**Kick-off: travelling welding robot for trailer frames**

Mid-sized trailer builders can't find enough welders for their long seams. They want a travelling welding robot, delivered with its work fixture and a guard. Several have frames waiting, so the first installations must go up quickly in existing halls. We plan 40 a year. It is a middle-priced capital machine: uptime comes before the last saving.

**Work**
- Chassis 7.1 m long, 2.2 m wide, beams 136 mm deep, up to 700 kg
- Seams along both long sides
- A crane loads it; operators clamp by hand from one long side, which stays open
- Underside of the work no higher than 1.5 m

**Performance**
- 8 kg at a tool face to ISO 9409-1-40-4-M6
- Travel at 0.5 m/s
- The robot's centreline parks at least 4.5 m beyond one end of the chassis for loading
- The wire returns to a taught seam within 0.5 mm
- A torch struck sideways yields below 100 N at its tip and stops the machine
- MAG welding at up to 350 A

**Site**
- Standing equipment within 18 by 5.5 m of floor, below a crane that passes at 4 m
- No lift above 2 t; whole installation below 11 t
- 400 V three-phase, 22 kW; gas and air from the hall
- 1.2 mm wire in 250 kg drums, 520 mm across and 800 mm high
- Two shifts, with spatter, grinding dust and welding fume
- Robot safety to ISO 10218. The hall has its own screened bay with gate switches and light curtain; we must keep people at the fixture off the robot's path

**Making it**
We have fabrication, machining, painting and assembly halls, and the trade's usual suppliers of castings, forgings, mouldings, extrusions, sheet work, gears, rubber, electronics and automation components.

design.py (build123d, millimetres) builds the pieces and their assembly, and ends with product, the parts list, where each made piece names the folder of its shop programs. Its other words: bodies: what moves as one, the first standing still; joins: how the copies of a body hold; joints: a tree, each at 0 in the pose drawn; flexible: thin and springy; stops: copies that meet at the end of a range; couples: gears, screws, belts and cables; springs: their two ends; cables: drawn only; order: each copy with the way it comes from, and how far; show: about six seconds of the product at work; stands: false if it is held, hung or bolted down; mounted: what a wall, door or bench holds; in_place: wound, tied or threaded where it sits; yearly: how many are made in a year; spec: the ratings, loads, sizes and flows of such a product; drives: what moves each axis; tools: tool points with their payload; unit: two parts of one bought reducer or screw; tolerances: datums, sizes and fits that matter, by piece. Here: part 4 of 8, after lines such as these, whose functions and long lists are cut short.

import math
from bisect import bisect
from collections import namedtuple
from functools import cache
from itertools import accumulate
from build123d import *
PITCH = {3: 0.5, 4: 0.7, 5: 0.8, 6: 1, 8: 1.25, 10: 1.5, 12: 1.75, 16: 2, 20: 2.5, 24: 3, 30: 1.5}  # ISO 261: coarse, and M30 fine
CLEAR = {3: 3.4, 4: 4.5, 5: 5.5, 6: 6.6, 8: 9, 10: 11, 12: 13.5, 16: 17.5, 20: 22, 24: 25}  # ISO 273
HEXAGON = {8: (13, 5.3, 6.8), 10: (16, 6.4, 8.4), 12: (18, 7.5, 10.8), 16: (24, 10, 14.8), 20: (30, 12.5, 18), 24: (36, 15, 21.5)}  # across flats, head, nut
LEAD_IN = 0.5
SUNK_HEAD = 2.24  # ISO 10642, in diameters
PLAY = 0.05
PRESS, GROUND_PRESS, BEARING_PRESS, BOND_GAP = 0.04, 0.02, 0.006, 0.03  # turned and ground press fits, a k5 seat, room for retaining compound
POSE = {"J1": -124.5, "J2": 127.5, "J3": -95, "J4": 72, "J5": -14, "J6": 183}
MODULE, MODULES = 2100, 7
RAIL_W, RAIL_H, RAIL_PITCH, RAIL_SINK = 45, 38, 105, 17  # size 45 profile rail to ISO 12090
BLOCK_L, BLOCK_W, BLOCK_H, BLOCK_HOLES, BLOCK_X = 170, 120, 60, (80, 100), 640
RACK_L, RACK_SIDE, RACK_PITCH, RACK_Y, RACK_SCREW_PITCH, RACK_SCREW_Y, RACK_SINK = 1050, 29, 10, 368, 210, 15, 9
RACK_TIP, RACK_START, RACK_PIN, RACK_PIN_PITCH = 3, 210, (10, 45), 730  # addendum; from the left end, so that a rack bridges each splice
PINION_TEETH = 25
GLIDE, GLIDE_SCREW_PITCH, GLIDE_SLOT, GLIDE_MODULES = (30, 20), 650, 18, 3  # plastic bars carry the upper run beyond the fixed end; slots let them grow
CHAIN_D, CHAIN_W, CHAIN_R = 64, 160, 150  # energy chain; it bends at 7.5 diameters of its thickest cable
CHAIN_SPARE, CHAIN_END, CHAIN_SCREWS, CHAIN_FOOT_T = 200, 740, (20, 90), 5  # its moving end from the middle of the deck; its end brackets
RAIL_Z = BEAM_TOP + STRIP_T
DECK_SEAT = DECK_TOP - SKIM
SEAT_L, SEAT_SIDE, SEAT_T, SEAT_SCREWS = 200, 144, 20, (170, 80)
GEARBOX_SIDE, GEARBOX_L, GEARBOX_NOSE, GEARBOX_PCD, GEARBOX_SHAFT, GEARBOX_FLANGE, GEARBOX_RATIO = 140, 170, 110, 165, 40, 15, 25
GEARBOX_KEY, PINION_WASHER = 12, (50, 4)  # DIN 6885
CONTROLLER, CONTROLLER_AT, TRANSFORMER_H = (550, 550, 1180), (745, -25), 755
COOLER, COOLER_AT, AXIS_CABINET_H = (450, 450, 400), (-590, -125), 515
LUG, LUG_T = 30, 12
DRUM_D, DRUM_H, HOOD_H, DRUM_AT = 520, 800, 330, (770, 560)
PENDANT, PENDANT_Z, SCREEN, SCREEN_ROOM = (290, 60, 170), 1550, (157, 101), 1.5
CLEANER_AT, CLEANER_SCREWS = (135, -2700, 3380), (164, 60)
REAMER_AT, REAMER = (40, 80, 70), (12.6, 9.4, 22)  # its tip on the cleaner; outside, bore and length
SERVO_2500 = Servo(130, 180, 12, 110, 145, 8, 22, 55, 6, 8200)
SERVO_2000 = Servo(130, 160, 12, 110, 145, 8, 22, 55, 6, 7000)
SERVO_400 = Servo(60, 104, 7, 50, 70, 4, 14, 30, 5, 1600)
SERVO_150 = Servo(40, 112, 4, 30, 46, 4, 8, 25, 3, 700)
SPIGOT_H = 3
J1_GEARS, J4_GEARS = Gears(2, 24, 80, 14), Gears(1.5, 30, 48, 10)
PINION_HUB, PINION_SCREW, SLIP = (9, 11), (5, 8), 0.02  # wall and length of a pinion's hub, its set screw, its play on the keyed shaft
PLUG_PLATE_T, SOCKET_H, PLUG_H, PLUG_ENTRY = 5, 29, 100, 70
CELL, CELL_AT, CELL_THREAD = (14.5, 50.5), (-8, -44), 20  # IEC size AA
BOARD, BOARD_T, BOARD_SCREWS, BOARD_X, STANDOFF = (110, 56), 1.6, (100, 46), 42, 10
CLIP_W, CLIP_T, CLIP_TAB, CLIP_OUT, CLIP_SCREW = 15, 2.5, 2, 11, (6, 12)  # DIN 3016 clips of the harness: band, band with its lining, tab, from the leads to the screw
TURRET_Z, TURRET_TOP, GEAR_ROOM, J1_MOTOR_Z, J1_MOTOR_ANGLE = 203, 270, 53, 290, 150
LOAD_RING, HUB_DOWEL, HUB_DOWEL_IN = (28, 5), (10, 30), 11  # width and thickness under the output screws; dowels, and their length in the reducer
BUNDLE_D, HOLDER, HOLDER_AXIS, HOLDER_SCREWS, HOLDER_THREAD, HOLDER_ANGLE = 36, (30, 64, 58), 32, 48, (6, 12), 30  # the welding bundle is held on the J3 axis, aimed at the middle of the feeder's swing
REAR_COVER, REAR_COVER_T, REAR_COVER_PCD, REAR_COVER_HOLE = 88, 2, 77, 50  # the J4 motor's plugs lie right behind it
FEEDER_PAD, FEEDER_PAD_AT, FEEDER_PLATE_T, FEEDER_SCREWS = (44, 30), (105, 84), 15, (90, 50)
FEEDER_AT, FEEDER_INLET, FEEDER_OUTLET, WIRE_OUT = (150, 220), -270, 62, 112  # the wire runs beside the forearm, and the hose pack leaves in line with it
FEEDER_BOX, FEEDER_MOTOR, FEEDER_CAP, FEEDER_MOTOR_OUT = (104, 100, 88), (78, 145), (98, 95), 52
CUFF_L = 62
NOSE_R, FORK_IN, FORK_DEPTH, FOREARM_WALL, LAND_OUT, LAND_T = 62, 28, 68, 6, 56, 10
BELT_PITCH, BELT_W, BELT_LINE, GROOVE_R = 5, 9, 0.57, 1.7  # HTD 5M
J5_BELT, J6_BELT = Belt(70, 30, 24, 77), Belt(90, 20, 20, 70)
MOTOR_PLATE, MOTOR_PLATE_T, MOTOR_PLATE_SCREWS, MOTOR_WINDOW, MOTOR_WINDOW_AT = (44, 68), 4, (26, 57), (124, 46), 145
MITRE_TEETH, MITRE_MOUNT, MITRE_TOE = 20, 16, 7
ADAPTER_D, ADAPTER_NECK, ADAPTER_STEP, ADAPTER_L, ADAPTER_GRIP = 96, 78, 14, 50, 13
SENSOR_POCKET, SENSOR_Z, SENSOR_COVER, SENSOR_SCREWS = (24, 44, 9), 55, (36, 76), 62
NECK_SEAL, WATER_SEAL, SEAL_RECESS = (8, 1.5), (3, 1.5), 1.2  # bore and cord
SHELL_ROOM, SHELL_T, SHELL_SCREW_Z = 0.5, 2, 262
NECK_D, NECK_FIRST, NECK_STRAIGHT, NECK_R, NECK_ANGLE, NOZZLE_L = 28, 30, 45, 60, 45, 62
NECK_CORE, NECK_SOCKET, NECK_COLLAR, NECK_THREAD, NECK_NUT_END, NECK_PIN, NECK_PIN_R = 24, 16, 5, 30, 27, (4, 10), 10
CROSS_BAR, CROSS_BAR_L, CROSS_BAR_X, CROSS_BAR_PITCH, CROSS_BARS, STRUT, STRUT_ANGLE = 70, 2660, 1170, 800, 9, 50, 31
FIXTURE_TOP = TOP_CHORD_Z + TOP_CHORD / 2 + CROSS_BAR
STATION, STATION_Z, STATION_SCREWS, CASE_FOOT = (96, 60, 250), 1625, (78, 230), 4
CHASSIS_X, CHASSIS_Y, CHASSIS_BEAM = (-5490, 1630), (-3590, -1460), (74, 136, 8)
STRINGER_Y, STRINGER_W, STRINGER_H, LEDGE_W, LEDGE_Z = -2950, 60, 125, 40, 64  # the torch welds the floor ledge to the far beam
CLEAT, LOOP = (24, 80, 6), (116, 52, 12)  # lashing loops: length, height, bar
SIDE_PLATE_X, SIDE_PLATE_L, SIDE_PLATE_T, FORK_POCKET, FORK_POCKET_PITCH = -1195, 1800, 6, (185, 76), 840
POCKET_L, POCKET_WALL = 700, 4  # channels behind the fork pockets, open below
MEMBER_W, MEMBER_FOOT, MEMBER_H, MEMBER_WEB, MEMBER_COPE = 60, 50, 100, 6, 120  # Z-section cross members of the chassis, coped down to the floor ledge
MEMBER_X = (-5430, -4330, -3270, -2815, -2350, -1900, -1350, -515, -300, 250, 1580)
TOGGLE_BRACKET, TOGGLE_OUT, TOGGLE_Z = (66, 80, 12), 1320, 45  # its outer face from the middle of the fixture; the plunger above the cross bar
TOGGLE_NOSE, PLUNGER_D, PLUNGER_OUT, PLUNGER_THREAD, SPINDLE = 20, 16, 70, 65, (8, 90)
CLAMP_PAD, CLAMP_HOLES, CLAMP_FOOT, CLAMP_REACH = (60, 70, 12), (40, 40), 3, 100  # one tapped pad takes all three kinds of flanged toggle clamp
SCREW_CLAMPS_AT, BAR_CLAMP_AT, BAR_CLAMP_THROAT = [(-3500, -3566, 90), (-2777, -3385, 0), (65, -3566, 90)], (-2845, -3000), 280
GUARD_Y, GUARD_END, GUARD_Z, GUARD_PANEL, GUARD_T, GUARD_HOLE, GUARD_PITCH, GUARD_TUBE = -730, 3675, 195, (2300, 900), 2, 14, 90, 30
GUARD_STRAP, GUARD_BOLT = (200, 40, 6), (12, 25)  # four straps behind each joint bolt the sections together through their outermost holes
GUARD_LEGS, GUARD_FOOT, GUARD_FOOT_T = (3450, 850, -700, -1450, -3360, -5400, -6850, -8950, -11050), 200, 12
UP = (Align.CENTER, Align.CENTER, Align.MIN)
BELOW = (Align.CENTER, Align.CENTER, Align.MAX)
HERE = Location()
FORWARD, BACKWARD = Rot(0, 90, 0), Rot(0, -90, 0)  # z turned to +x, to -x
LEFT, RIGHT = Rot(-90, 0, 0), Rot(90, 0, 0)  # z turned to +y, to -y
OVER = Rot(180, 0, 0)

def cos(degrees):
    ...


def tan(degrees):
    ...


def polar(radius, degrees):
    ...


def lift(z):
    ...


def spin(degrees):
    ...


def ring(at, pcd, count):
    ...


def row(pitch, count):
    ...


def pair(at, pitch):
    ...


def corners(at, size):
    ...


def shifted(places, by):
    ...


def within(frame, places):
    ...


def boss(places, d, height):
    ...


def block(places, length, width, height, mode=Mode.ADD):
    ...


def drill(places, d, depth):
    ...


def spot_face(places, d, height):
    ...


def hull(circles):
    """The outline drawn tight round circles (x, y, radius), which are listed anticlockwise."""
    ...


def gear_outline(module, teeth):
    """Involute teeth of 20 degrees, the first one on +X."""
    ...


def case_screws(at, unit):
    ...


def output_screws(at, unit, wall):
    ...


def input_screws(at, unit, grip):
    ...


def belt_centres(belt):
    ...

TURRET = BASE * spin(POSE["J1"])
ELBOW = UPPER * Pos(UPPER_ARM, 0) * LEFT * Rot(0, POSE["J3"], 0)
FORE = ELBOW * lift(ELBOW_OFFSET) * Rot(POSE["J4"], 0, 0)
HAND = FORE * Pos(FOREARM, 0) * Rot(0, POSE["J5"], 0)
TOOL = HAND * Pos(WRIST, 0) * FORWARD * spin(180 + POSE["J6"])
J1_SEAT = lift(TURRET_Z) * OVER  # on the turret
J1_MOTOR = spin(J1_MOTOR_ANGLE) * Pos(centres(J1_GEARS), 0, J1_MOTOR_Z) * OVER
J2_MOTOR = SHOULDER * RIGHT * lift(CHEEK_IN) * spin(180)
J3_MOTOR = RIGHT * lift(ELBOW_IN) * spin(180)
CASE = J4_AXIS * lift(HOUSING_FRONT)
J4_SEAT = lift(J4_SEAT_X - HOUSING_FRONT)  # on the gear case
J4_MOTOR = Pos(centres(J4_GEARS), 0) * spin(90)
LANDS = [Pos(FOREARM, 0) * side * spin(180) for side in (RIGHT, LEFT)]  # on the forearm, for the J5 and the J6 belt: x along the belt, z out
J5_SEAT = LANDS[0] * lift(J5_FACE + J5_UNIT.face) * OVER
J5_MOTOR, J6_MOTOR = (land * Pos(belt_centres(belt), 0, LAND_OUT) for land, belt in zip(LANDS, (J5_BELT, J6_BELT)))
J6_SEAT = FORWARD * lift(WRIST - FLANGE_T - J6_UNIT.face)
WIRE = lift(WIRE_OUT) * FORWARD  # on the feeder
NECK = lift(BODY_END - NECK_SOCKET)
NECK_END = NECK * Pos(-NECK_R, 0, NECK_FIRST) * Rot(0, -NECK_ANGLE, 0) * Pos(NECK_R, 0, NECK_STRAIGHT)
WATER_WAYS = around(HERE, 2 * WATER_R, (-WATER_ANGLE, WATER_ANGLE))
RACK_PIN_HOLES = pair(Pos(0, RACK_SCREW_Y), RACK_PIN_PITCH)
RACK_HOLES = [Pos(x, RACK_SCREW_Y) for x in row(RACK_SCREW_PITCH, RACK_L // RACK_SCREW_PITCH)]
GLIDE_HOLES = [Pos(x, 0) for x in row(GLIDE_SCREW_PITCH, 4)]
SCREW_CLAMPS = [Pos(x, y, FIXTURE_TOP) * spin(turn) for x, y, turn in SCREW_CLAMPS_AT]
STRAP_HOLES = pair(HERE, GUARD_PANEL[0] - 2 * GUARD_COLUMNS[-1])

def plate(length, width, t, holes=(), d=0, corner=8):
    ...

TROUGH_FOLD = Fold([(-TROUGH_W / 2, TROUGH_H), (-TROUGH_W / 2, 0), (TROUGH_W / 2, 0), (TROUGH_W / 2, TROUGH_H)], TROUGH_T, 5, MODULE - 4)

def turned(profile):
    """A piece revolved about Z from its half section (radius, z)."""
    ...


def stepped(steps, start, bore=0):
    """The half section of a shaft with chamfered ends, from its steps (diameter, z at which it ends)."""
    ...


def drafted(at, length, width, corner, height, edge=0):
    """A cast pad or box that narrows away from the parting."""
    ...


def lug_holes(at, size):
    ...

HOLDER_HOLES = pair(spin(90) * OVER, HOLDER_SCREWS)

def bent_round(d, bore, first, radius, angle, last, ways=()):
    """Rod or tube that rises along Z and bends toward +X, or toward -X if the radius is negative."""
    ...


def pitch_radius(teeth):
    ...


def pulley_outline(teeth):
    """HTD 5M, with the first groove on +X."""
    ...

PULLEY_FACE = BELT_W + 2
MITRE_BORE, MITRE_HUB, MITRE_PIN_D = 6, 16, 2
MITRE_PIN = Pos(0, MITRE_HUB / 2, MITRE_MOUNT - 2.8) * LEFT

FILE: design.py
def make_guard_strap():
    return plate(*GUARD_STRAP, STRAP_HOLES, GUARD_HOLE)


GUARD_ANCHORS = pair(spin(90), GUARD_FOOT - 40)


def make_guard_foot():
    return plate(80, GUARD_FOOT, GUARD_FOOT_T, GUARD_ANCHORS, CLEAR[12])


# ================================================================ standard parts
def socket(z, across, depth):
    with BuildSketch(Plane.XY.offset(z)) as hexagon:
        RegularPolygon(across / 2, 6, major_radius=False)
    extrude(hexagon.sketch, amount=-depth, mode=Mode.SUBTRACT)


@cache
def cap_screw(m, length):
    with BuildPart() as screw:
        boss(HERE, {3: 5.5, 4: 7, 5: 8.5, 6: 10, 8: 13, 10: 16}.get(m, 1.5 * m), m)
        boss(OVER, m, length)
        socket(m, 0.8 * m, 0.55 * m)
    return screw.part


@cache
def button_screw(m, length):
    with BuildPart() as screw:
        add(turned([(0, -length), (m / 2, -length), (m / 2, 0), (0.95 * m, 0), (0.9 * m, 0.2 * m), (0.45 * m, 0.55 * m), (0, 0.55 * m)]))
        socket(0.55 * m, 0.6 * m, 0.4 * m)
    return screw.part


@cache
def sunk_screw(m, length):
    head = m * SUNK_HEAD / 2
    with BuildPart() as screw:
        add(turned([(0, -length), (m / 2, -length), (m / 2, m / 2 - head), (head, 0), (0, 0)]))
        socket(0, 0.6 * m, 0.4 * m)
    return screw.part


def set_screw(m, length):
    with BuildPart() as screw:
        boss(OVER, m, length)
        socket(0, m / 2, m / 2)
    return screw.part


@cache
def hex_bolt(m, length):
    with BuildPart() as bolt:
        with BuildSketch():
            RegularPolygon(HEXAGON[m][0] / 2, 6, major_radius=False)
        extrude(amount=HEXAGON[m][1])
        boss(OVER, m, length)
    return bolt.part


@cache
def nut(m):
    with BuildPart() as hexagon:
        with BuildSketch():
            RegularPolygon(HEXAGON[m][0] / 2, 6, major_radius=False)
            Circle(m / 2, mode=Mode.SUBTRACT)
        extrude(amount=HEXAGON[m][2])
    return hexagon.part


@cache
def pin(d, length):
    return turned(stepped([(d, length)], 0))


def sleeve(bore, outside, start, end):
    return turned([(bore / 2, start), (outside / 2, start), (outside / 2, end), (bore / 2, end)])


def inner_ring(bearing):
    return sleeve(bearing.bore, bearing.bore + 0.32 * (bearing.outside - bearing.bore), 0, bearing.width)


def outer_ring(bearing):
    return sleeve(bearing.bore + 0.32 * (bearing.outside - bearing.bore) + PLAY, bearing.outside, 0, bearing.width)


def lip_seal(size):
    r, outside, width = size.bore / 2, size.outside / 2, size.width
    return turned([(r, 0), (outside, 0), (outside, width), (outside - 1.5, width), (outside - 1.5, 1.5), (r + 1.5, 1.5), (r + 1.5, width - 1), (r, width - 1)])


def o_ring(bore, cord):
    with BuildPart() as seal:
        Torus((bore + cord) / 2, cord / 2)
    return seal.part


def buffer(d, length, m, stud):
    return turned([(0, -stud), (m / 2, -stud), (m / 2, 0), (d / 2, 0), (d / 2, length - 4), (d / 2 - 4, length), (0, length)])


def grommet(hole, t):
    r = hole / 2
    return turned([(r - 3, 2), (r + 2, 2), (r + 2, 0), (r, 0), (r, -t), (r + 0.7, -t), (r - 0.5, -t - 2), (r - 3, -t - 2)])


def lead_d(axis, signal):
    return 4 if signal else 9 if axis < 4 else 5


def among_twelve(axis, signal):
    """Where a lead lies in the whole harness: the three thick ones in the middle."""
    return polar(11.5, 120 * axis + (20 if axis < 4 else -20)) if signal else polar(5.3, 120 * axis) if axis < 4 else polar(11.5, 120 * axis + 60)


def among_eight(axis, signal):
    """Where a lead lies beyond the turret: round the motor lead of J3."""
    k = 2 * (axis - 3) + signal
    return polar(7 if k else 0, k * 360 / 7)


def make_rear_grommet():
    """It is slit, and grips each lead of the three wrist motors."""
    with BuildPart() as entry:
        add(grommet(REAR_COVER_HOLE, REAR_COVER_T))
        boss(lift(-REAR_COVER_T - 2), REAR_COVER_HOLE - 4, REAR_COVER_T + 4)
        for lead in ((axis, signal) for axis in (4, 5, 6) for signal in (False, True)):
            drill(Pos(*among_eight(*lead), 2), lead_d(*lead), REAR_COVER_T + 4)
    return entry.part


def clip_eye(d):
    return Pos(0, d / 2 + CLIP_OUT, d / 2 + CLIP_T) * FORWARD


def harness_clip(d):
    with BuildPart() as clip:
        boss(clip_eye(d) * lift(-CLIP_W / 2), d + 2 * CLIP_T, CLIP_W)
        boss(HERE, CLIP_W, CLIP_TAB)
        Box(CLIP_W, d / 2 + CLIP_OUT, CLIP_TAB, align=(Align.CENTER, Align.MIN, Align.MIN))
        drill(clip_eye(d) * lift(CLIP_W / 2), d, CLIP_W)
        drill(lift(CLIP_TAB), CLEAR[CLIP_SCREW[0]], CLIP_TAB)
    return clip.part


def edging(window, t):
    """A rubber lining for a window (length, width, corner) in a plate."""
    length, width, corner = window
    with BuildPart() as lining:
        for start, height, over in ((0, 2, 3), (-t, t, 0), (-t - 2, 2, 0.7)):
            with BuildSketch(Plane.XY.offset(start)):
                RectangleRounded(length + 2 * over, width + 2 * over, corner + over)
                RectangleRounded(length - 6, width - 6, corner - 3, mode=Mode.SUBTRACT)
            extrude(amount=height)
    return lining.part


def make_standoff():
    with BuildPart() as standoff:
        with BuildSketch():
            RegularPolygon(2.75, 6, major_radius=False)
        extrude(amount=STANDOFF)
        boss(OVER, 3, PLUG_PLATE_T)
        drill(lift(STANDOFF), 3, 7)
    return standoff.part


def make_grease_nipple():
    with BuildPart() as nipple:
        add(turned([(0, -8), (4, -8), (4, 4), (2.4, 6), (3.2, 8), (2, 11), (0, 11)]))
        with BuildSketch():
            RegularPolygon(5, 6, major_radius=False)
        extrude(amount=4)
    return nipple.part


def make_relief_plug():
    with BuildPart() as plug:
        add(turned([(0, -8), (4, -8), (4, 5), (3, 7), (0, 7)]))
        with BuildSketch():
            RegularPolygon(5, 6, major_radius=False)
        extrude(amount=4)
    return plug.part


def make_air_fitting():
    return turned([(1, -4), (2.5, -4), (2.5, 0), (5, 0), (5, 14), (4, 14), (4, 17), (2, 17), (2, 6), (1, 6)])


# ================================================================ bought units of the track
def make_guide_rail(length=MODULE):
    holes = [Pos(x, 0, RAIL_H) for x in row(RAIL_PITCH, length // RAIL_PITCH)]
    with BuildPart() as rail:
        with BuildSketch(Plane.YZ):
            Rectangle(RAIL_W, RAIL_H, align=(Align.CENTER, Align.MIN))
            with Locations([(y, 21) for y in row(RAIL_W + 4, 2)]):
                RegularPolygon(8, 4, mode=Mode.SUBTRACT)
        extrude(amount=length / 2, both=True)
        drill(holes, 14, RAIL_H)
        drill(holes, 20, RAIL_SINK)
    return rail.part


def make_guide_block():
    with BuildPart() as runner:
        block(lift(9), BLOCK_L, 86, BLOCK_H - 11)
        block(lift(BLOCK_H - 22), BLOCK_L - 40, BLOCK_W, 22)
        with BuildSketch(Plane.YZ):
            Rectangle(RAIL_W + 2 * PLAY, RAIL_H + PLAY, align=(Align.CENTER, Align.MIN))
            with Locations([(y, 21) for y in row(RAIL_W + 4 + 2 * PLAY, 2)]):
                RegularPolygon(8, 4, mode=Mode.SUBTRACT)
        extrude(amount=BLOCK_L, both=True, mode=Mode.SUBTRACT)
        drill(corners(lift(BLOCK_H), BLOCK_HOLES), 12, 22)
    return runner.part


def make_rack():
    tip, root = -RACK_TIP, 4
    half = [(RACK_PITCH / 4 - 0.05 + y * tan(20), y) for y in (tip, root)]
    teeth = [(x + u, y) for x in row(RACK_PITCH, RACK_L // RACK_PITCH) for u, y in [(-u, y) for u, y in half[::-1]] + half]
    with BuildPart() as rack:
        with BuildSketch():
            Polygon((-RACK_L / 2, root), *teeth, (RACK_L / 2, root), (RACK_L / 2, RACK_SIDE + tip), (-RACK_L / 2, RACK_SIDE + tip), align=None)
        extrude(amount=RACK_SIDE)
        drill(shifted(RACK_HOLES, lift(RACK_SIDE)), CLEAR[8], RACK_SIDE)
        drill(shifted(RACK_HOLES, lift(RACK_SIDE)), 15, RACK_SINK)
        drill(shifted(RACK_PIN_HOLES, lift(RACK_SIDE)), RACK_PIN[0], RACK_SIDE)
    return rack.part


PINION_DROP = DECK_SEAT + SEAT_T - RAIL_Z - 1
NOSE_DROP, SHAFT_END = 75, lift(-PINION_DROP) * OVER


def keyed_bore(at, d, key, depth):
    drill(at, d, depth)
    with Locations(at):
        Box(d / 2 + key / 2 - 0.2, key, depth, align=(Align.MIN, Align.CENTER, Align.MAX), mode=Mode.SUBTRACT)


def make_track_pinion():
    with BuildPart() as gear:
        extrude(gear_outline(RACK_PITCH / math.pi, PINION_TEETH), amount=RACK_SIDE + 1, dir=(0, 0, 1))
        keyed_bore(OVER, GEARBOX_SHAFT, GEARBOX_KEY, RACK_SIDE + 1)
    return gear.part


def make_gearbox_case():
    with BuildPart() as case:
        add(plate(GEARBOX_SIDE, GEARBOX_SIDE, GEARBOX_FLANGE, ring(HERE, GEARBOX_PCD, 4), CLEAR[10], 10))
        boss(HERE, GEARBOX_SIDE - 4, GEARBOX_L - 30)
        boss(OVER, GEARBOX_NOSE - PLAY, NOSE_DROP)
        with Locations(lift(GEARBOX_L - 40) * spin(45)):
            add(plate(SERVO_2000.frame, SERVO_2000.frame, 40, corner=14))
        drill(lift(GEARBOX_L), SERVO_2000.spigot, SPIGOT_H + 1)
        drill(lift(GEARBOX_L), GEARBOX_SHAFT + 10 + PLAY, GEARBOX_L + NOSE_DROP)
        drill(lift(80 + PLAY), 100, 60 + 2 * PLAY)
        drill(ring(lift(GEARBOX_L) * spin(45), SERVO_2000.pcd, 4), 8, 22)
    return case.part


def make_gearbox_output():
    with BuildPart() as carrier:
        add(turned(stepped([(GEARBOX_SHAFT + GROUND_PRESS, RACK_SIDE + 1 - PINION_DROP), (GEARBOX_SHAFT + 10, 20), (98, 80)], -PINION_DROP)))
        block(Pos(GEARBOX_SHAFT / 2 - 1, 0, 2 - PINION_DROP), 8, GEARBOX_KEY, 25)
        drill(SHAFT_END, 12, 28)
    return carrier.part


def make_gearbox_input():
    with BuildPart() as hub:
        boss(lift(80 + PLAY), GEARBOX_SHAFT + 10, GEARBOX_L - 86)
        keyed_bore(lift(GEARBOX_L), SERVO_2000.shaft + GROUND_PRESS, SERVO_2000.key, SERVO_2000.reach + 2)
    return hub.part

def make_glide_bar():
    with BuildPart() as bar:
        Box(TROUGH_FOLD.width, GLIDE[1], GLIDE[0], align=BELOW)
        chamfer(bar.edges().filter_by(Axis.Z), 2)
        drill(GLIDE_HOLES, 6, 20)
    return bar.part


def make_chain_bracket():
    with BuildPart() as bracket:
        add(plate(40, CHAIN_W - 10, CHAIN_FOOT_T, corners(HERE, CHAIN_SCREWS), CLEAR[5], 1))
        block(pair(spin(90), CHAIN_W - 20), 10, 38, CHAIN_D)
    return bracket.part


def make_limit_switch():
    with BuildPart() as switch:
        add(plate(50, 22, 30, pair(HERE, 36), CLEAR[5], 3))
        drill(pair(lift(30), 36), 10, 6)
    return switch.part


def make_lubricator():
    with BuildPart() as pump:
        add(plate(130, 40, 6, pair(HERE, 110), CLEAR[5]))
        add(turned([(0, 0), (45, 0), (45, 60), (40, 64), (40, 130), (12, 146), (0, 146)]))
    return pump.part


# ================================================================ servos and reducers
def octagon(servo, start, end):
    with BuildPart() as shell:
        with BuildSketch(Plane.XY.offset(-start)) as outline:
            RegularPolygon(servo.frame / 2 - 1, 8, major_radius=False, rotation=22.5)
            fillet(outline.vertices(), servo.frame / 10)
        extrude(amount=start - end)
    return shell.part


def socket_of(servo, signal):
    """Where a lead leaves its plug, along x."""
    return Pos(servo.frame / 2, 0, -0.9 * servo.length) if signal else Pos(0.65 * servo.frame, 0, 2 + 0.15 * servo.frame - 0.62 * servo.length)


def servo_stator(servo, seal=None):
    """Flange, wound stator and power socket. The flange face is z = 0 and the shaft points up."""
    end, side = 0.62 * servo.length, servo.frame
    with BuildPart() as stator:
        with Locations(lift(-servo.flange)):
            add(plate(side, side, servo.flange, ring(HERE, servo.pcd, 4), CLEAR[servo.screw], side / 10))
        add(octagon(servo, servo.flange, end))
        boss(HERE, servo.spigot - PLAY, SPIGOT_H)
        block(Pos(side / 2, 0, 2 - end), 0.3 * side, 0.3 * side, 0.3 * side)
        block([spin(a) * Pos(side / 2, y, 4 - end) for a in (90, 180, 270) for y in row(side / 9, 3)], side / 16 + 2, side / 22, end - servo.flange - 8, Mode.SUBTRACT)  # cooling grooves
        drill(lift(SPIGOT_H), servo.shaft + PLAY, servo.length)
        drill(lift(-servo.flange - 4), 0.56 * side, end - servo.flange - 10)
        if seal:
            drill(lift(SPIGOT_H), seal.outside, seal.width)
    return stator.part


def servo_rotor(servo, fit=GROUND_PRESS):
    with BuildPart() as rotor:
        add(turned(stepped([(servo.shaft, 6 + PLAY - 0.62 * servo.length), (0.54 * servo.frame, -servo.flange - 4 - PLAY), (servo.shaft, servo.reach / 4), (servo.shaft + fit, servo.reach)], -0.9 * servo.length)))
        block(Pos(servo.shaft / 2 - 0.5, 0, servo.reach / 2), servo.key, servo.key, servo.reach / 2 - 1)
    return rotor.part


def servo_brake(servo):
    with BuildPart() as brake:
        add(octagon(servo, 0.62 * servo.length, 0.82 * servo.length))
        drill(HERE, servo.shaft + PLAY, servo.length)
    return brake.part


def servo_encoder(servo):
    with BuildPart() as encoder:
        boss(lift(-servo.length), 0.8 * servo.frame, 0.18 * servo.length)
        fillet(encoder.edges().sort_by(Axis.Z)[0], servo.frame / 10)
        block(Pos(0.4 * servo.frame, 0, -0.95 * servo.length), 0.2 * servo.frame, 0.24 * servo.frame, 0.11 * servo.length)
        drill(HERE, servo.shaft + 2, 0.92 * servo.length)
    return encoder.part


def reducer_case(unit):
    """Flange and ring gear. The flange seats on z = 0 and the output looks up."""
    body, hub, bore = (unit.body - PLAY) / 2, (unit.hub + PLAY) / 2, (unit.body + unit.out) / 4 + 1
    with BuildPart() as case:
        add(turned([(hub, -unit.depth), (body - 1, -unit.depth), (body, 1 - unit.depth), (body, 0), (unit.od / 2, 0), (unit.od / 2, unit.flange), (body, unit.flange), (body, unit.face - 4), (bore, unit.face - 4), (bore, 0), (hub, 0)]))
        drill(case_screws(HERE, unit), CLEAR[unit.screw], unit.flange)
    return case.part


def reducer_bearing(unit):
    return sleeve(unit.out + PLAY, (unit.body + unit.out) / 2 + 2, 0, unit.face - 4)


def reducer_output(unit, dowelled=False):
    with BuildPart() as output:
        add(turned(stepped([(unit.out - PLAY, unit.face)], PLAY, unit.bore + 8)))
        drill(output_screws(HERE, unit, 0), unit.out_screw, unit.out_screw + 8)
        if dowelled:
            drill(pair(lift(unit.face), unit.out_pcd), HUB_DOWEL[0], HUB_DOWEL_IN + 1)
    return output.part


def reducer_input(unit, key=0):
    with BuildPart() as shaft:
        add(turned(stepped([(unit.hub - PLAY, 0), (unit.bore + 8 - PLAY, unit.face - 7)], -unit.end, unit.bore + BOND_GAP * (not key))))
        if key:
            keyed_bore(lift(-unit.end) * OVER, unit.bore + GROUND_PRESS, key, unit.end + 10)
        else:
            drill(input_screws(HERE, unit, 0), unit.in_screw, 2 * unit.in_screw + 2)
    return shaft.part


def belt_lean(belt):
    return math.degrees(math.asin((pitch_radius(belt.driven) - pitch_radius(belt.driver)) / belt_centres(belt)))


def belt_phases(belt):
    """The angles at which the driven and the driving pulley have a groove under a tooth of the belt."""
    lean = belt_lean(belt)
    return 90 - lean + 180 / belt.driven, 90 - lean + (belt_centres(belt) * cos(lean) / BELT_PITCH - 0.5) * 360 / belt.driver


def timing_belt(belt):
    r1, r2, span, lean = pitch_radius(belt.driven), pitch_radius(belt.driver), belt_centres(belt), belt_lean(belt)
    run, wrap = span * cos(lean), r2 * math.radians(180 - 2 * lean)

    def point(s, h):
        if s < run:
            return Vector(polar(r1 + h, 90 - lean)) + Vector(polar(s, -lean))
        if s < run + wrap:
            return Vector(span, 0) + Vector(polar(r2 + h, 90 - lean - math.degrees((s - run) / r2)))
        if s < 2 * run + wrap:
            return Vector(span, 0) + Vector(polar(r2 + h, lean - 90)) - Vector(polar(s - run - wrap, lean))
        return Vector(polar(r1 + h, lean - 90 - math.degrees((s - 2 * run - wrap) / r1)))

    tooth = [(-1.5, 0.06), (-0.8, -1.8), (0.8, -1.8), (1.5, 0.06)]
    with BuildPart() as loop:
        with BuildSketch():
            add(hull([(0, 0, r1 + 1.1), (span, 0, r2 + 1.1)]))
            Polygon(*[point((k + 0.5) * BELT_PITCH + u, h - BELT_LINE) for k in range(belt.teeth) for u, h in tooth][::-1], align=None, mode=Mode.SUBTRACT)
        extrude(amount=BELT_W)
    return loop.part


def motor_pulley(belt):
    start = belt.out - PULLEY_FACE / 2 - LAND_OUT
    with BuildPart() as pulley:
        extrude(lift(start) * pulley_outline(belt.driver), amount=PULLEY_FACE)
        boss([lift(start - 1), lift(start + PULLEY_FACE)], 2 * pitch_radius(belt.driver) + 4, 1)
        boss(lift(MOTOR_PLATE_T + 2), 18, start)
        keyed_bore(OVER, SERVO_150.shaft, SERVO_150.key, 40)
    return pulley.part


def make_mitre_gear():
    """Module 1; the apex of the pitch cone is the origin."""
    radius, toe = MITRE_TEETH / 2, 0.72
    heel = [Vector(radius + h * cos(45), w, radius - h * cos(45)) for h, w in [(-1.5, -0.95), (0, -0.72), (1, -0.3), (1, 0.3), (0, 0.72), (-1.5, 0.95)]]
    root = Vector(radius - 1.25 * cos(45), radius + 1.25 * cos(45))
    with BuildPart() as gear:
        add(turned([(MITRE_BORE / 2, root.Y * toe), root * toe, root, (MITRE_HUB / 2, 12), (MITRE_HUB / 2, MITRE_MOUNT - 1), (MITRE_HUB / 2 - 1, MITRE_MOUNT), (MITRE_BORE / 2, MITRE_MOUNT)]))
        with PolarLocations(0, MITRE_TEETH):
            add(Solid.make_loft([Wire.make_polygon([p * f for p in heel]) for f in (toe + 0.01, 0.99)], ruled=True))
        drill(MITRE_PIN, MITRE_PIN_D, MITRE_HUB)
    return gear.part


def heavy_socket(plug):
    """Bulkhead housing with its insert."""
    with BuildPart() as housing:
        add(plate(*plug.flange, 5, corners(HERE, plug.screws), CLEAR[4], 4))
        add(plate(plug.flange[0], plug.hood, SOCKET_H, corner=6))
        block(OVER, plug.cut_out[0] - 1, plug.cut_out[1] - 4, 24)
    return housing.part


def heavy_plug(plug):
    """A hood whose cable leaves toward +Y. The housing's lever locks it"""
    with BuildPart() as hood:
        add(drafted(lift(SOCKET_H), plug.flange[0], plug.hood, 6, PLUG_H - SOCKET_H, 2))
        boss(Pos(0, plug.hood / 2 - 4, PLUG_ENTRY) * LEFT, 36, 24)  # gland
    return hood.part


def make_cell_holder():
    r, floor = CELL[0] / 2 + 0.25, 8 - CELL[1]
    return turned([(0, floor - 6), (9.5, floor - 6), (9.5, -14), (CELL_THREAD / 2, -14), (CELL_THREAD / 2, 0), (13, 0), (13, 2), (CELL_THREAD / 2, 2), (CELL_THREAD / 2, 8), (r, 8), (r, floor), (0, floor)])


def make_cell_cap():
    return turned([(0, 8), (CELL_THREAD / 2, 8), (CELL_THREAD / 2, 2), (12.5, 2), (12.5, 11), (11, 12), (0, 12)])


def make_cell_nut():
    with BuildPart() as thin:
        with BuildSketch():
            RegularPolygon(12, 6, major_radius=False, rotation=30)
            Circle(CELL_THREAD / 2, mode=Mode.SUBTRACT)
        extrude(amount=5)
    return thin.part


# ================================================================ welding equipment
FEEDER_MOTOR_SEAT = Pos(-FEEDER_BOX[0] / 2, 0, FEEDER_MOTOR_OUT) * BACKWARD
ROLL_FIXINGS, WIRE_PORTS = pair(lift(FEEDER_BOX[2]) * spin(90), 60), [WIRE * end * lift(FEEDER_OUTLET) for end in (HERE, OVER)]


def make_feeder_drive():
    with BuildPart() as drive:
        add(plate(*FEEDER_BOX, corner=10))
        drill(corners(OVER, FEEDER_SCREWS) + ROLL_FIXINGS, 6, 18)
        drill(FEEDER_MOTOR_SEAT, 30, 18)
    return drive.part


def make_feeder_motor():
    d, length = FEEDER_MOTOR
    return turned(stepped([(30, 0), (d, length), (30, length + 15)], -15))  # threaded spigots for the gear housing and the encoder


def make_feeder_cap():
    with BuildPart() as cap:
        boss(HERE, *FEEDER_CAP)
        fillet(cap.edges().sort_by(Axis.Z)[-1], 30)
        drill(OVER, 30, 18)
    return cap.part


def make_feeder_rolls():
    length, width, height = FEEDER_BOX
    with BuildPart() as rolls:
        add(drafted(lift(height), length, width - 16, 8, 42, 3))
        boss(corners(lift(height + 42), (48, 32)), 30, 10)
        boss(pair(Pos(0, -36, WIRE_OUT) * RIGHT, 60), 22, 40)  # pressure knobs
        boss(WIRE * lift(-FEEDER_OUTLET), 24, 2 * FEEDER_OUTLET)
        drill(WIRE_PORTS, 16, 15)
        sunk_fixings(ROLL_FIXINGS, 34)
    return rolls.part


def make_wire_straightener():
    with BuildPart() as straightener:
        add(WIRE * turned(stepped([(20, FEEDER_INLET + 40), (16, 12 - FEEDER_OUTLET)], FEEDER_INLET)))
        block(Pos(-140, 0, WIRE_OUT - 10), 110, 56, 20)
        boss([Pos(x, y, WIRE_OUT + 10) for x, y in ((-175, -13), (-140, 13), (-105, -13))], 26, 10)
    return straightener.part


def make_bundle_holder():
    with BuildPart() as holder:
        block(HERE, *HOLDER)
        fillet(holder.edges().filter_by(Axis.X).group_by(Axis.Z)[-1], 20)
        drill(Pos(HOLDER[0] / 2, 0, HOLDER_AXIS) * FORWARD, BUNDLE_D, HOLDER[0])
        drill(HOLDER_HOLES, *HOLDER_THREAD)
    return holder.part


def make_band_clamp():
    with BuildPart() as band:
        add(sleeve(ADAPTER_D, ADAPTER_D + 2, 0, 9))
        block(Pos(0, ADAPTER_D / 2 + 5), 20, 9, 9)
    return band.part


def make_collision_sensor():
    return plate(SENSOR_POCKET[0] - 0.1, SENSOR_POCKET[1] - 0.1, SENSOR_POCKET[2], corner=6.5)


def make_hose_cuff():
    return turned([(5, -12), (8, -12), (8, 0), (11.5, 0), (11.5, 24), (17, 46), (17, CUFF_L), (5, CUFF_L)])


def make_water_nipple():
    with BuildPart() as nipple:
        add(turned([(0, -7), (3, -7), (3, 5), (2.2, 5), (2.2, 11), (2.7, 11), (2, 16), (0, 16)]))
        with BuildSketch(Plane.XY.offset(1)):
            RegularPolygon(4, 6, major_radius=False)
        extrude(amount=4)
        drill(lift(16), WATER_SEAL[0], 23)
    return nipple.part


def make_swan_neck():
    """The conductor of the neck: the water runs down one way, round the seat of the diffuser and back up the other."""
    end = NECK.inverse() * NECK_END
    with BuildPart() as neck:
        add(bent_round(NECK_CORE, NECK_SEAL[0], NECK_FIRST, -NECK_R, NECK_ANGLE, NECK_STRAIGHT - 20, WATER_WAYS))
        add(sleeve(NECK_CORE - 1, NECK_THREAD - PITCH[NECK_THREAD] - PLAY, 0, NECK_COLLAR))
        add(end * sleeve(NECK_SEAL[0], NECK_CORE, -21, 0))
        add(end * sleeve(14, NECK_CORE - 1.5, -25, -19), mode=Mode.SUBTRACT)
        drill(end, 16, 16)
        with BuildSketch(Plane(Pos(-NECK_PIN_R, 0))):  # radial slot for the clocking pin
            SlotCenterToCenter(0.5, NECK_PIN[0])
        extrude(amount=NECK_COLLAR - 0.5, mode=Mode.SUBTRACT)
    return neck.part


def make_neck_jacket():
    """A dead steel tube, lined with insulation."""
    return bent_round(NECK_D, NECK_CORE + PLAY, NECK_FIRST - NECK_NUT_END, -NECK_R, NECK_ANGLE, NECK_STRAIGHT)


def make_neck_nut():
    """A hollow union screw with an insulated grip, captive on the neck."""
    steps = [(NECK_D, NECK_COLLAR + 2.5), (NECK_THREAD, NECK_SOCKET + SHELL_T + 1), (38, NECK_NUT_END)]
    return turned(stepped(steps, NECK_COLLAR, NECK_CORE + 2 * PLAY))


def make_nozzle_insulator():
    return turned([(9, 0), (NECK_D / 2, 0), (NECK_D / 2, 3), (10.5, 3), (10.5, 16), (9, 16)])


def make_gas_diffuser():
    with BuildPart() as diffuser:
        add(turned([(3.5, -12), (8, -12), (8, 0), (9, 0), (9, 14), (6, 17), (6, 34), (3, 34), (3, 24), (3.5, 24)]))
        spot_face([lift(20) * spin(a) * FORWARD for a in range(0, 360, 60)], 2, 7)  # gas holes
    return diffuser.part


def make_contact_tip():
    return turned([(0.7, 26), (3, 26), (3, 34), (4, 34), (4, 52), (2.5, NOZZLE_L - 2), (0.7, NOZZLE_L - 2)])


def make_gas_nozzle():
    return turned([(10.5, 3), (12.5, 3), (12.5, 36), (8.5, NOZZLE_L), (7, NOZZLE_L), (10.5, 36)])


def cabinet(size, seams=(), vents=(), lid=False):
    """A sheet-steel cabinet on a base with lugs; its door looks toward -Y."""
    width, depth, height = size
    with BuildPart() as case:
        Box(width, depth, height, align=UP)
        fillet(case.edges().filter_by(Axis.Z), 10)
        block([HERE, lift(height - LUG_T)] if lid else HERE, width + 2 * LUG, depth - 50, LUG_T)
        drill(lug_holes(lift(LUG_T), size), CLEAR[8], LUG_T)
        if lid:
            drill(lug_holes(lift(height), size), 8, LUG_T)
        for z in seams:
            block(Pos(0, -depth / 2, z), width, 40, 6, Mode.SUBTRACT)
        block([Pos(x, 20 - depth / 2, 2 * LUG_T) for x in row(width, 2)], 8, 4, height - 4 * LUG_T, Mode.SUBTRACT)  # door gap
        for z in vents:
            block([Pos(x, 20, z + up) for x in row(width, 2) for up in row(24, 7)], 12, depth / 2, 10, Mode.SUBTRACT)
    return case.part


def make_controller():
    width, depth, height = CONTROLLER
    door = Pos(0, -depth / 2) * RIGHT
    with BuildPart() as controller:
        add(cabinet(CONTROLLER, [14, 655], [250, 900]))
        block(door * Pos(190, 470), 120, 200, 8)  # main switch
        block(door * Pos(190, 470, 8), 24, 110, 26)
        boss([door * Pos(240, z) for z in (90, 620, 720, 1110)], 24, 6)  # door locks
        with Locations(pair(lift(height + 18) * RIGHT, width - 120)):
            Torus(22, 6)
    return controller.part


def make_transformer():
    return cabinet((*CONTROLLER[:2], TRANSFORMER_H), [80], [250, 520], lid=True)


def make_axis_cabinet():
    return cabinet((*COOLER[:2], AXIS_CABINET_H), [60], [260], lid=True)


def make_cooler():
    with BuildPart() as cooler:
        add(cabinet(COOLER, [], [150]))
        boss(Pos(-40, -80, COOLER[2]), 130, 30)  # filler cap
    return cooler.part


def make_wire_drum():
    r = DRUM_D / 2
    return turned([(0, 0), (r + 3, 0), (r + 3, 20), (r, 24), (r, DRUM_H), (r - 6, DRUM_H), (r - 6, 600), (170, 600), (170, 12), (0, 12)])


def make_drum_hood():
    r = DRUM_D / 2
    return turned([(r + 0.5, -40), (r + 10, -40), (r + 10, 30), (r - 25, 36), (80, HOOD_H), (8, HOOD_H), (8, HOOD_H - 4), (78, HOOD_H - 4), (r - 28, 32), (r - 6, 0), (r + 0.5, 0)])


def make_pendant():
    width, depth, height = PENDANT
    with BuildPart() as pendant:
        add(plate(width, height, depth, corner=40))
        fillet(pendant.faces().filter_by(Axis.Z).edges(), 10)
        block(Pos(0, 8, depth - 2), *(side + 2 * SCREEN_ROOM for side in SCREEN), 2, Mode.SUBTRACT)
        boss([Pos(x, y, depth) for x in (-118, -98, 98, 118) for y in row(22, 4)], 13, 3)  # keys
        boss(Pos(85, height / 2 - 2, depth / 2) * LEFT, 34, 24)  # emergency stop
    return pendant.part


def make_pendant_screen():
    return plate(*SCREEN, 2, corner=1)


REAMER_TIP = Pos(REAMER_AT) * LEFT  # the motor, the reamer and the clamp's prism share this upright axis; the nozzle points down it
CLAMP_HEAD, BOTTLE_NECK, CUTTER = REAMER_TIP * lift(12), Pos(-126, 52, 58) * RIGHT, Pos(-205, 25, 10)
REAMER_SEAT, CLAMP_PORT, SPRAY_PORT, CUTTER_PORT = REAMER_TIP * lift(-36) * OVER, Pos(85, 119, REAMER_AT[2]) * FORWARD, Pos(68, 145, 30) * LEFT, CUTTER * Pos(0, -37, 28) * RIGHT
PRISM_FIXINGS, CUTTER_FIXINGS, FIXING_SEAT = [Pos(-62, 82, 10), Pos(-15, 133, 10)], pair(CUTTER * Pos(0, 12), 56), 8


def sunk_fixings(places, height):
    """Counterbored holes for M6 cap screws, in a block that stands on the places."""
    spot_face(places, CLEAR[6], FIXING_SEAT)
    spot_face(shifted(places, lift(FIXING_SEAT)), 11, height)


def make_cleaner_frame():
    with BuildPart() as frame:
        add(plate(250, 150, 10, corners(HERE, CLEANER_SCREWS), CLEAR[8]))
        block(Pos(-185, 15), 140, 70, 10)  # arm of the wire cutter
        block(Pos(10, -100), 130, 70, 10)
        block(Pos(5, 105), 170, 80, 10)
        add(drafted(Pos(-35, -5, 10), 70, 140, 6, 84, 4))  # valve housing
        block(Pos(0, 62, 10), 160, 16, 100)  # motor bridge
        boss(REAMER_SEAT * OVER, 64, 10)
        drill(REAMER_TIP, 30, 60)
        drill(PRISM_FIXINGS + CUTTER_FIXINGS, 6, 10)
        block(Pos(-126, 62, 10), 44, 20, 72)  # head of the bottle
        drill(BOTTLE_NECK, 24, 18)
        tray = Pos(5, -85, 10)
        with BuildSketch(Plane(tray)):  # spatter tray
            Circle(82)
            Rectangle(200, 100, align=(Align.CENTER, Align.MIN), mode=Mode.SUBTRACT)
        extrude(amount=115)
        with BuildSketch(Plane(tray * lift(3))):
            Circle(79)
            Rectangle(200, 100, align=(Align.CENTER, Align.MIN), mode=Mode.SUBTRACT)
        extrude(amount=109, mode=Mode.SUBTRACT)
    return frame.part


def make_cleaner_clamp():
    """The nozzle comes in by the slot in the front; the cylinder presses it into the prism, over the reamer."""
    with BuildPart() as clamp:
        with BuildSketch(Plane.XY.offset(10)) as outline:
            Polygon((-75, 70), (-5, 70), (10, 93), (85, 93), (85, 145), (-35, 145), (-75, 120), align=None)
            fillet(outline.vertices(), 8)
        extrude(amount=98)
        fillet(clamp.faces().sort_by(Axis.Z)[-1].edges(), 5)
        with BuildSketch(Plane(CLAMP_HEAD)):
            Polygon((-18.5, 0), (-6.5, -12), (-6.5, -40), (28, -40), (28, 18.5), (0, 18.5), align=None)
        extrude(amount=60, mode=Mode.SUBTRACT)
        spot_face(CLAMP_HEAD * lift(24), 40, 40)  # room for the neck
        boss(Pos(-35, 105, 108), 40, 6)  # setting knob of the prism
        drill(Pos(-35, 105, 114), 14, 5)
        drill(CLAMP_PORT, 16, 17)
        drill(SPRAY_PORT, 12, 16)
        sunk_fixings(PRISM_FIXINGS, 90)
    return clamp.part


def make_clamp_cylinder():
    with BuildPart() as cylinder:
        add(plate(44, 44, 36, corner=6))
        boss(lift(36), 30, 10)
        boss(OVER, 16, 12)
    return cylinder.part


def make_spray_head():
    return turned([(0, -12), (6, -12), (6, 0), (8, 0), (8, 28), (17, 34), (17, 54), (10, 64), (5, 64), (0, 56)])


def make_cleaner_motor():
    with BuildPart() as air_motor:
        add(turned(stepped([(40, -135), (64, -36), (30, -23)], -147)))
        drill(lift(-23), 12 + PLAY, 40)
    return air_motor.part


def make_cleaner_reamer():
    """Hollow, so that it passes between the nozzle and the contact tip."""
    outside, bore, length = REAMER
    with BuildPart() as reamer:
        add(turned(stepped([(12, -length - LEAD_IN), (outside, 0)], -62)))
        drill(HERE, bore, length)
        block([spin(a) * Pos(outside / 2, 0, -length) * spin(30) for a in (0, 180)], outside, 4, length, Mode.SUBTRACT)  # flutes, raked to an edge
    return reamer.part


def make_spray_bottle():
    return turned([(0, -13), (12, -13), (12, 0), (16, 0), (16, 12), (34, 32), (34, 134), (28, 144), (0, 144)])


def make_wire_cutter():
    with BuildPart() as cutter:
        add(drafted(CUTTER, 84, 76, 10, 70, 6))
        with BuildSketch(Plane(CUTTER * Pos(0, 40, 25))):  # the vee leads the wire to the blades
            Polygon((-18, 0), (-2, -24), (-2, -38), (2, -38), (2, -24), (18, 0), align=None)
        extrude(amount=50, mode=Mode.SUBTRACT)
        boss(pair(CUTTER * Pos(0, -12, 70), 44), 14, 4)  # pivots of the blades
        spot_face(CUTTER_PORT, 80, 2)
        drill(CUTTER_PORT, 16, 17)
        sunk_fixings(CUTTER_FIXINGS, 62)
    return cutter.part


def make_cutter_cylinder():
    with BuildPart() as cylinder:
        boss(HERE, 46, 76)
        for z in (0, 64):
            with Locations(lift(z)):
                add(plate(56, 56, 14, corner=6))
        boss(corners(HERE, (42, 42)), 6, 76)
        boss(OVER, 16, 12)
    return cylinder.part


def make_work_clamp():
    with BuildPart() as clamp:
        block(Pos(-8, 0, -15), 56, 40, 30)
        block(Pos(20, 0, -15), 40, CHASSIS_BEAM[2], 30, Mode.SUBTRACT)
        boss(Pos(10, -20) * RIGHT, 12, 45)  # spindle
        boss(Pos(10, -58, -35), 7, 70)
    return clamp.part


TOGGLE_PIVOT = lift(62) * Rot(-25, 0, 0)


def make_toggle_clamp():
    """Push-pull clamp with a threaded nose, shut past centre."""
    with BuildPart() as clamp:
        add(turned(stepped([(PLUNGER_D, -TOGGLE_BRACKET[2] - 4), (TOGGLE_NOSE, 0), (30, 14), (PLUNGER_D, 30)], -PLUNGER_OUT)))
        block(pair(lift(12), 14), 4, 18, 60)  # links
        drill(lift(-PLUNGER_OUT) * OVER, SPINDLE[0], PLUNGER_THREAD)
    return clamp.part


def make_toggle_lever():
    with BuildPart() as lever:
        block(lift(-22), 10, 14, 60)
        add(turned([(0, 30), (9, 30), (14, 85), (14, 104), (8, 112), (0, 112)]))
    return lever.part


GRIP_L = 64
TOP_GRIP, UPRIGHT_GRIP, HOOK_GRIP = Pos(0, -34, 48) * RIGHT, Pos(0, -12, 126), Pos(0, -50, 30) * RIGHT
SCREW_GRIP, BAR_NUT = lift(-95) * OVER, lift(-180)


def links(outline, width, pins=()):
    """A pair of a clamp's links, from their side view, with the heads of their pivots."""
    with BuildPart() as link:
        with BuildSketch(Plane.YZ) as side:
            Polygon(*outline, align=None)
            fillet(side.vertices(), 3)
        extrude(amount=width / 2, both=True)
        if pins:
            boss([Pos(-width / 2 - 2, *at) * FORWARD for at in pins], 8, width + 4)
    return link.part


def clamp_foot():
    return plate(CLAMP_PAD[0] - 4, CLAMP_PAD[1] - 10, CLAMP_FOOT, corners(HERE, CLAMP_HOLES), CLEAR[6], 4)


def hold_down(handle, pins, level):
    """A hold-down toggle clamp, shut past centre; its spindle is set to press at a level measured from the underside of its foot."""
    with BuildPart() as clamp:
        add(clamp_foot())
        add(links([(-27, 1), (27, 1), (24, 44), (6, 44), (-27, 26)], 18, [(15, 35), (-16, 16)]))
        add(links([(4, 28), (CLAMP_REACH + 14, 28), (CLAMP_REACH + 14, 42), (4, 42)], 12))
        add(links(handle, 10, pins))
        with Locations((0, CLAMP_REACH)):
            add(turned(stepped([(16, level + 8), (8, 21), (15, 49), (8, 60)], level)))
    return clamp.part


def make_top_clamp():
    return hold_down([(-34, 41), (-22, 41), (-22, 20), (-10, 20), (-4, 52), (10, 40), (22, 40), (8, 72), (-8, 72), (-20, 55), (-34, 55)], [(0, 63)], 0)


def make_upright_clamp():
    return hold_down([(-22, 20), (-8, 20), (-6, 60), (30, 38), (42, 38), (-5, 82), (-5, 126), (-19, 126)], [(-11, 72)], CHASSIS_BEAM[2] - CLAMP_PAD[2])


def make_hook_clamp():
    """A pull-action toggle clamp: with the lever hanging past centre, its hook draws a flange of the work down on the edge of the pad."""
    flange = CLAMP_PAD[1] / 2 + CHASSIS_BEAM[2]
    with BuildPart() as clamp:
        add(clamp_foot())
        add(links([(-24, 1), (27, 1), (27, 26), (10, 26)], 18, [(18, 17)]))
        add(links([(22, 12), (22, 24), (-30, 37), (-50, 37), (-50, 23), (-30, 23), (-8, 8)], 12, [(-8, 19)]))
        add(links([(-6, 10), (flange + 10, 10), (flange + 10, 19), (-6, 19)], 8))
        add(links([(flange, -20), (flange + 11, -20), (flange + 11, 20), (flange, 20)], 10))
    return clamp.part


def make_clamp_grip():
    return turned([(0, 0), (9, 0), (13, GRIP_L - 22), (13, GRIP_L - 6), (8, GRIP_L), (0, GRIP_L)])


def clamp_frame(throat, above, arm, rail, screw):
    """The frame of a screw clamp on the Z axis: its fixed jaw bears at above, its sliding arm lies at arm."""
    width, t = rail
    with BuildPart() as clamp:
        with BuildSketch(Plane.XZ) as frame:
            back, top, tail = throat + width / 2, above + 1.3 * width, arm - 3 * width
            Polygon((-screw, above), (screw, above), (2 * screw, top - width), (back - width, top - width), (back - width, tail), (back, tail), (back, top), (screw, top), align=None)
            fillet(frame.vertices().group_by(Axis.Y)[-1], width / 2)
        extrude(amount=t / 2, both=True)
        with BuildSketch(Plane.XZ):
            Polygon((0, arm - screw / 2), (back + t / 2, arm - 1.4 * width), (back + t / 2, arm - 2), (0, arm + screw / 2), align=None)
        extrude(amount=t, both=True)
        boss(lift(arm - screw), 2 * screw, 2 * screw)
    return clamp.part


def clamp_spindle(screw, pad, end):
    return turned(stepped([(screw, pad - screw / 2), (2 * screw, pad)], end))


def make_screw_clamp():
    with BuildPart() as clamp:
        add(clamp_frame(50, CHASSIS_BEAM[2], -45, (15, 6), 10))
        add(clamp_spindle(10, -CLEAT[2], SCREW_GRIP.position.Z))
    return clamp.part


def make_bar_clamp():
    with BuildPart() as clamp:
        add(clamp_frame(BAR_CLAMP_THROAT, MEMBER_H, BAR_NUT.position.Z - 20, (30, 12), 20))
        drill(BAR_NUT, 20, 40)
    return clamp.part


def make_bar_clamp_spindle():
    with BuildPart() as spindle:
        add(clamp_spindle(20, -CROSS_BAR, -310))
        boss(Pos(0, -70, -298) * LEFT, 10, 100)  # tommy bar
    return spindle.part


def enclosure(size, holes):
    """A box with a lid; its screws sit at the foot of wells."""
    width, depth, height = size
    with BuildPart() as case:
        add(plate(width, height, depth, holes, CLEAR[4], 6))
        chamfer(case.faces().sort_by(Axis.Z)[-1].outer_wire().edges(), 2)
        drill(shifted(holes, lift(depth)), 8.5, depth - CASE_FOOT)
        with BuildSketch(Plane.XY.offset(depth - 16)):
            Rectangle(width + 2, height + 2)
            RectangleRounded(width - 2, height - 2, 5, mode=Mode.SUBTRACT)
        extrude(amount=1.5, mode=Mode.SUBTRACT)
    return case.part


def make_selector():
    with BuildPart() as selector:
        boss(HERE, 30, 8)
        block(lift(8) * spin(-30), 8, 28, 16)
    return selector.part


def make_push_button():
    return turned([(0, 0), (18, 0), (18, 10), (16, 13), (13, 13), (13, 9), (12, 9), (12, 15), (0, 16)])


def make_stop_button():
    return turned([(0, 0), (14, 0), (14, 16), (21, 18), (21, 26), (14, 32), (0, 32)])


CHASSIS_TOP = FIXTURE_TOP + CHASSIS_BEAM[1]
SIDE_PLATE = Pos(SIDE_PLATE_X, CHASSIS_Y[0] - CHASSIS_BEAM[0] / 2, FIXTURE_TOP + CHASSIS_BEAM[1] / 2) * RIGHT
LASHING_LOOPS = [Pos(x, CHASSIS_Y[beam], CHASSIS_TOP) for x, beam in ((-3490, 0), (-3025, 0), (600, 0), (-3070, 1))]


def make_chassis():
    width, height, web = CHASSIS_BEAM
    (start, end), (near, far) = CHASSIS_X, CHASSIS_Y
    with BuildPart() as chassis:
        with BuildSketch(Plane.YZ.offset(start)):
            with Locations([(y, height / 2) for y in CHASSIS_Y]):
                Rectangle(web, height)
                with Locations([(0, z) for z in row(height - web, 2)]):
                    Rectangle(width, web)
            with Locations((far, LEDGE_Z)):
                Rectangle(LEDGE_W, MEMBER_WEB, align=Align.MAX)
            with Locations((STRINGER_Y + STRINGER_W, 0)):
                Polygon((0, 0), (0, STRINGER_H), (-STRINGER_W, STRINGER_H), (-STRINGER_W, STRINGER_H - web), (-MEMBER_WEB, STRINGER_H - web), (-MEMBER_WEB, web), (-STRINGER_W, web), (-STRINGER_W, 0), align=None)
        extrude(amount=end - start)
        with BuildSketch(Plane.XZ.offset(-far)):
            with Locations([(x, 0) for x in MEMBER_X]):
                Polygon((0, 0), (MEMBER_FOOT, 0), (MEMBER_FOOT, web), (MEMBER_WEB, web), (MEMBER_WEB, MEMBER_H), (-MEMBER_W, MEMBER_H), (-MEMBER_W, MEMBER_H - web), (0, MEMBER_H - web), align=None)
        extrude(amount=far - near)
        block(Pos((start + end) / 2, far - (web + MEMBER_COPE) / 2, LEDGE_Z), end - start, MEMBER_COPE, MEMBER_H - LEDGE_Z, Mode.SUBTRACT)
        block([Pos(-1200, y, height) for y in CHASSIS_Y], 80, 40, 140)  # stake pockets
        block([at * lift(-FIXTURE_TOP) * OVER for at in SCREW_CLAMPS], *CLEAT)
        block(pair(lift(-FIXTURE_TOP) * SIDE_PLATE * OVER, FORK_POCKET_PITCH), *(size + 2 * POCKET_WALL for size in FORK_POCKET), width, Mode.SUBTRACT)
    return chassis.part


def upright_plate(outline, t):
    with BuildPart() as upright:
        with BuildSketch(Plane.XZ):
            Polygon(*outline, align=None)
        extrude(amount=t / 2, both=True)
    return upright.part


def make_chassis_saddle():
    """The notched plate on the near beam, and the channel that ties it to the beam's side."""
    width, height, web = CHASSIS_BEAM
    with BuildPart() as saddle:
        add(upright_plate([(-190, 0), (30, 0), (30, 118), (-35, 118), (-100, 30), (-124, 30), (-128, 118), (-144, 118), (-148, 94), (-166, 94), (-170, 118), (-182, 118)], 10))
        with BuildSketch(Plane.XY.offset(-height)):
            with Locations((0, -width / 2)):
                Rectangle(70, 30, align=(Align.CENTER, Align.MAX))
            with Locations((0, -width / 2 - web)):
                Rectangle(70 - 2 * web, 30, align=(Align.CENTER, Align.MAX), mode=Mode.SUBTRACT)
        extrude(amount=height + 118)
        block(Pos(0, -width / 4), web, width / 2, 110)
    return saddle.part


def make_chassis_gusset():
    with BuildPart() as gusset:
        add(upright_plate([(-95, 0), (0, 0), (0, 100), (-20, 100)], 8))
        block(Pos(24, 0), 50, 50, 100)
    return gusset.part


def make_chassis_fork():
    return upright_plate([(-30, 0), (30, 0), (30, 120), (16, 120), (12, 102), (-12, 102), (-16, 120), (-30, 120)], 20)


def make_chassis_post():
    return turned([(0, 0), (26, 0), (26, 122), (30, 124), (30, 138), (0, 138)])


def make_lashing_loop():
    length, height, bar = LOOP
    with BuildPart() as lashing:
        with BuildLine(Plane.XZ):
            FilletPolyline((-length / 2, 0), (-length / 2, height), (length / 2, height), (length / 2, 0), radius=1.5 * bar)
        with BuildSketch():
            with Locations((-length / 2, 0)):
                Circle(bar / 2)
        sweep()
    return lashing.part


def make_chassis_plate():
    with BuildPart() as side:
        add(plate(SIDE_PLATE_L, CHASSIS_BEAM[1], SIDE_PLATE_T, corner=4))
        block(pair(HERE, FORK_POCKET_PITCH), *FORK_POCKET, SIDE_PLATE_T, Mode.SUBTRACT)
        with BuildSketch():
            with Locations(pair(Pos(0, -FORK_POCKET[1] / 2), FORK_POCKET_PITCH)):
                Rectangle(FORK_POCKET[0] + 2 * POCKET_WALL, FORK_POCKET[1] + POCKET_WALL, align=(Align.CENTER, Align.MIN))
                Rectangle(*FORK_POCKET, align=(Align.CENTER, Align.MIN), mode=Mode.SUBTRACT)
        extrude(amount=-POCKET_L)
    return side.part


# ================================================================ places of the drive parts in the assembly
J1_SERVO = TURRET * J1_MOTOR * spin(90)
J1_INPUT = TURRET * J1_SEAT * spin(-J1_MOTOR_ANGLE)
J2_SERVO = TURRET * J2_MOTOR
J3_SERVO = ELBOW * J3_MOTOR
GEAR_CASE = ELBOW * CASE
J4_SERVO = GEAR_CASE * J4_MOTOR * spin(90)
J4_INPUT = GEAR_CASE * J4_SEAT
J1_PINION, J4_PINION = (at * spin(180 / gears.pinion) * lift(servo.reach - gears.width - 4 - PINION_HUB[1]) for at, gears, servo in ((J1_SERVO, J1_GEARS, SERVO_2500), (J4_SERVO, J4_GEARS, SERVO_400)))
TUBE = FORE * FORWARD
J5_SIDE, J6_SIDE = BELT_SIDES = within(FORE, LANDS)
J5_SERVO, J6_SERVO = FORE * J5_MOTOR, FORE * J6_MOTOR
J5_INPUT = FORE * J5_SEAT * spin(-belt_phases(J5_BELT)[0])
J6_INPUT = HAND * J6_SEAT * spin(POSE["J5"])  # as the mitre gears turn it
CROSS = HAND * LEFT
MOUNT = TOOL * lift(ADAPTER_L)
TIP = TOOL * NECK_END
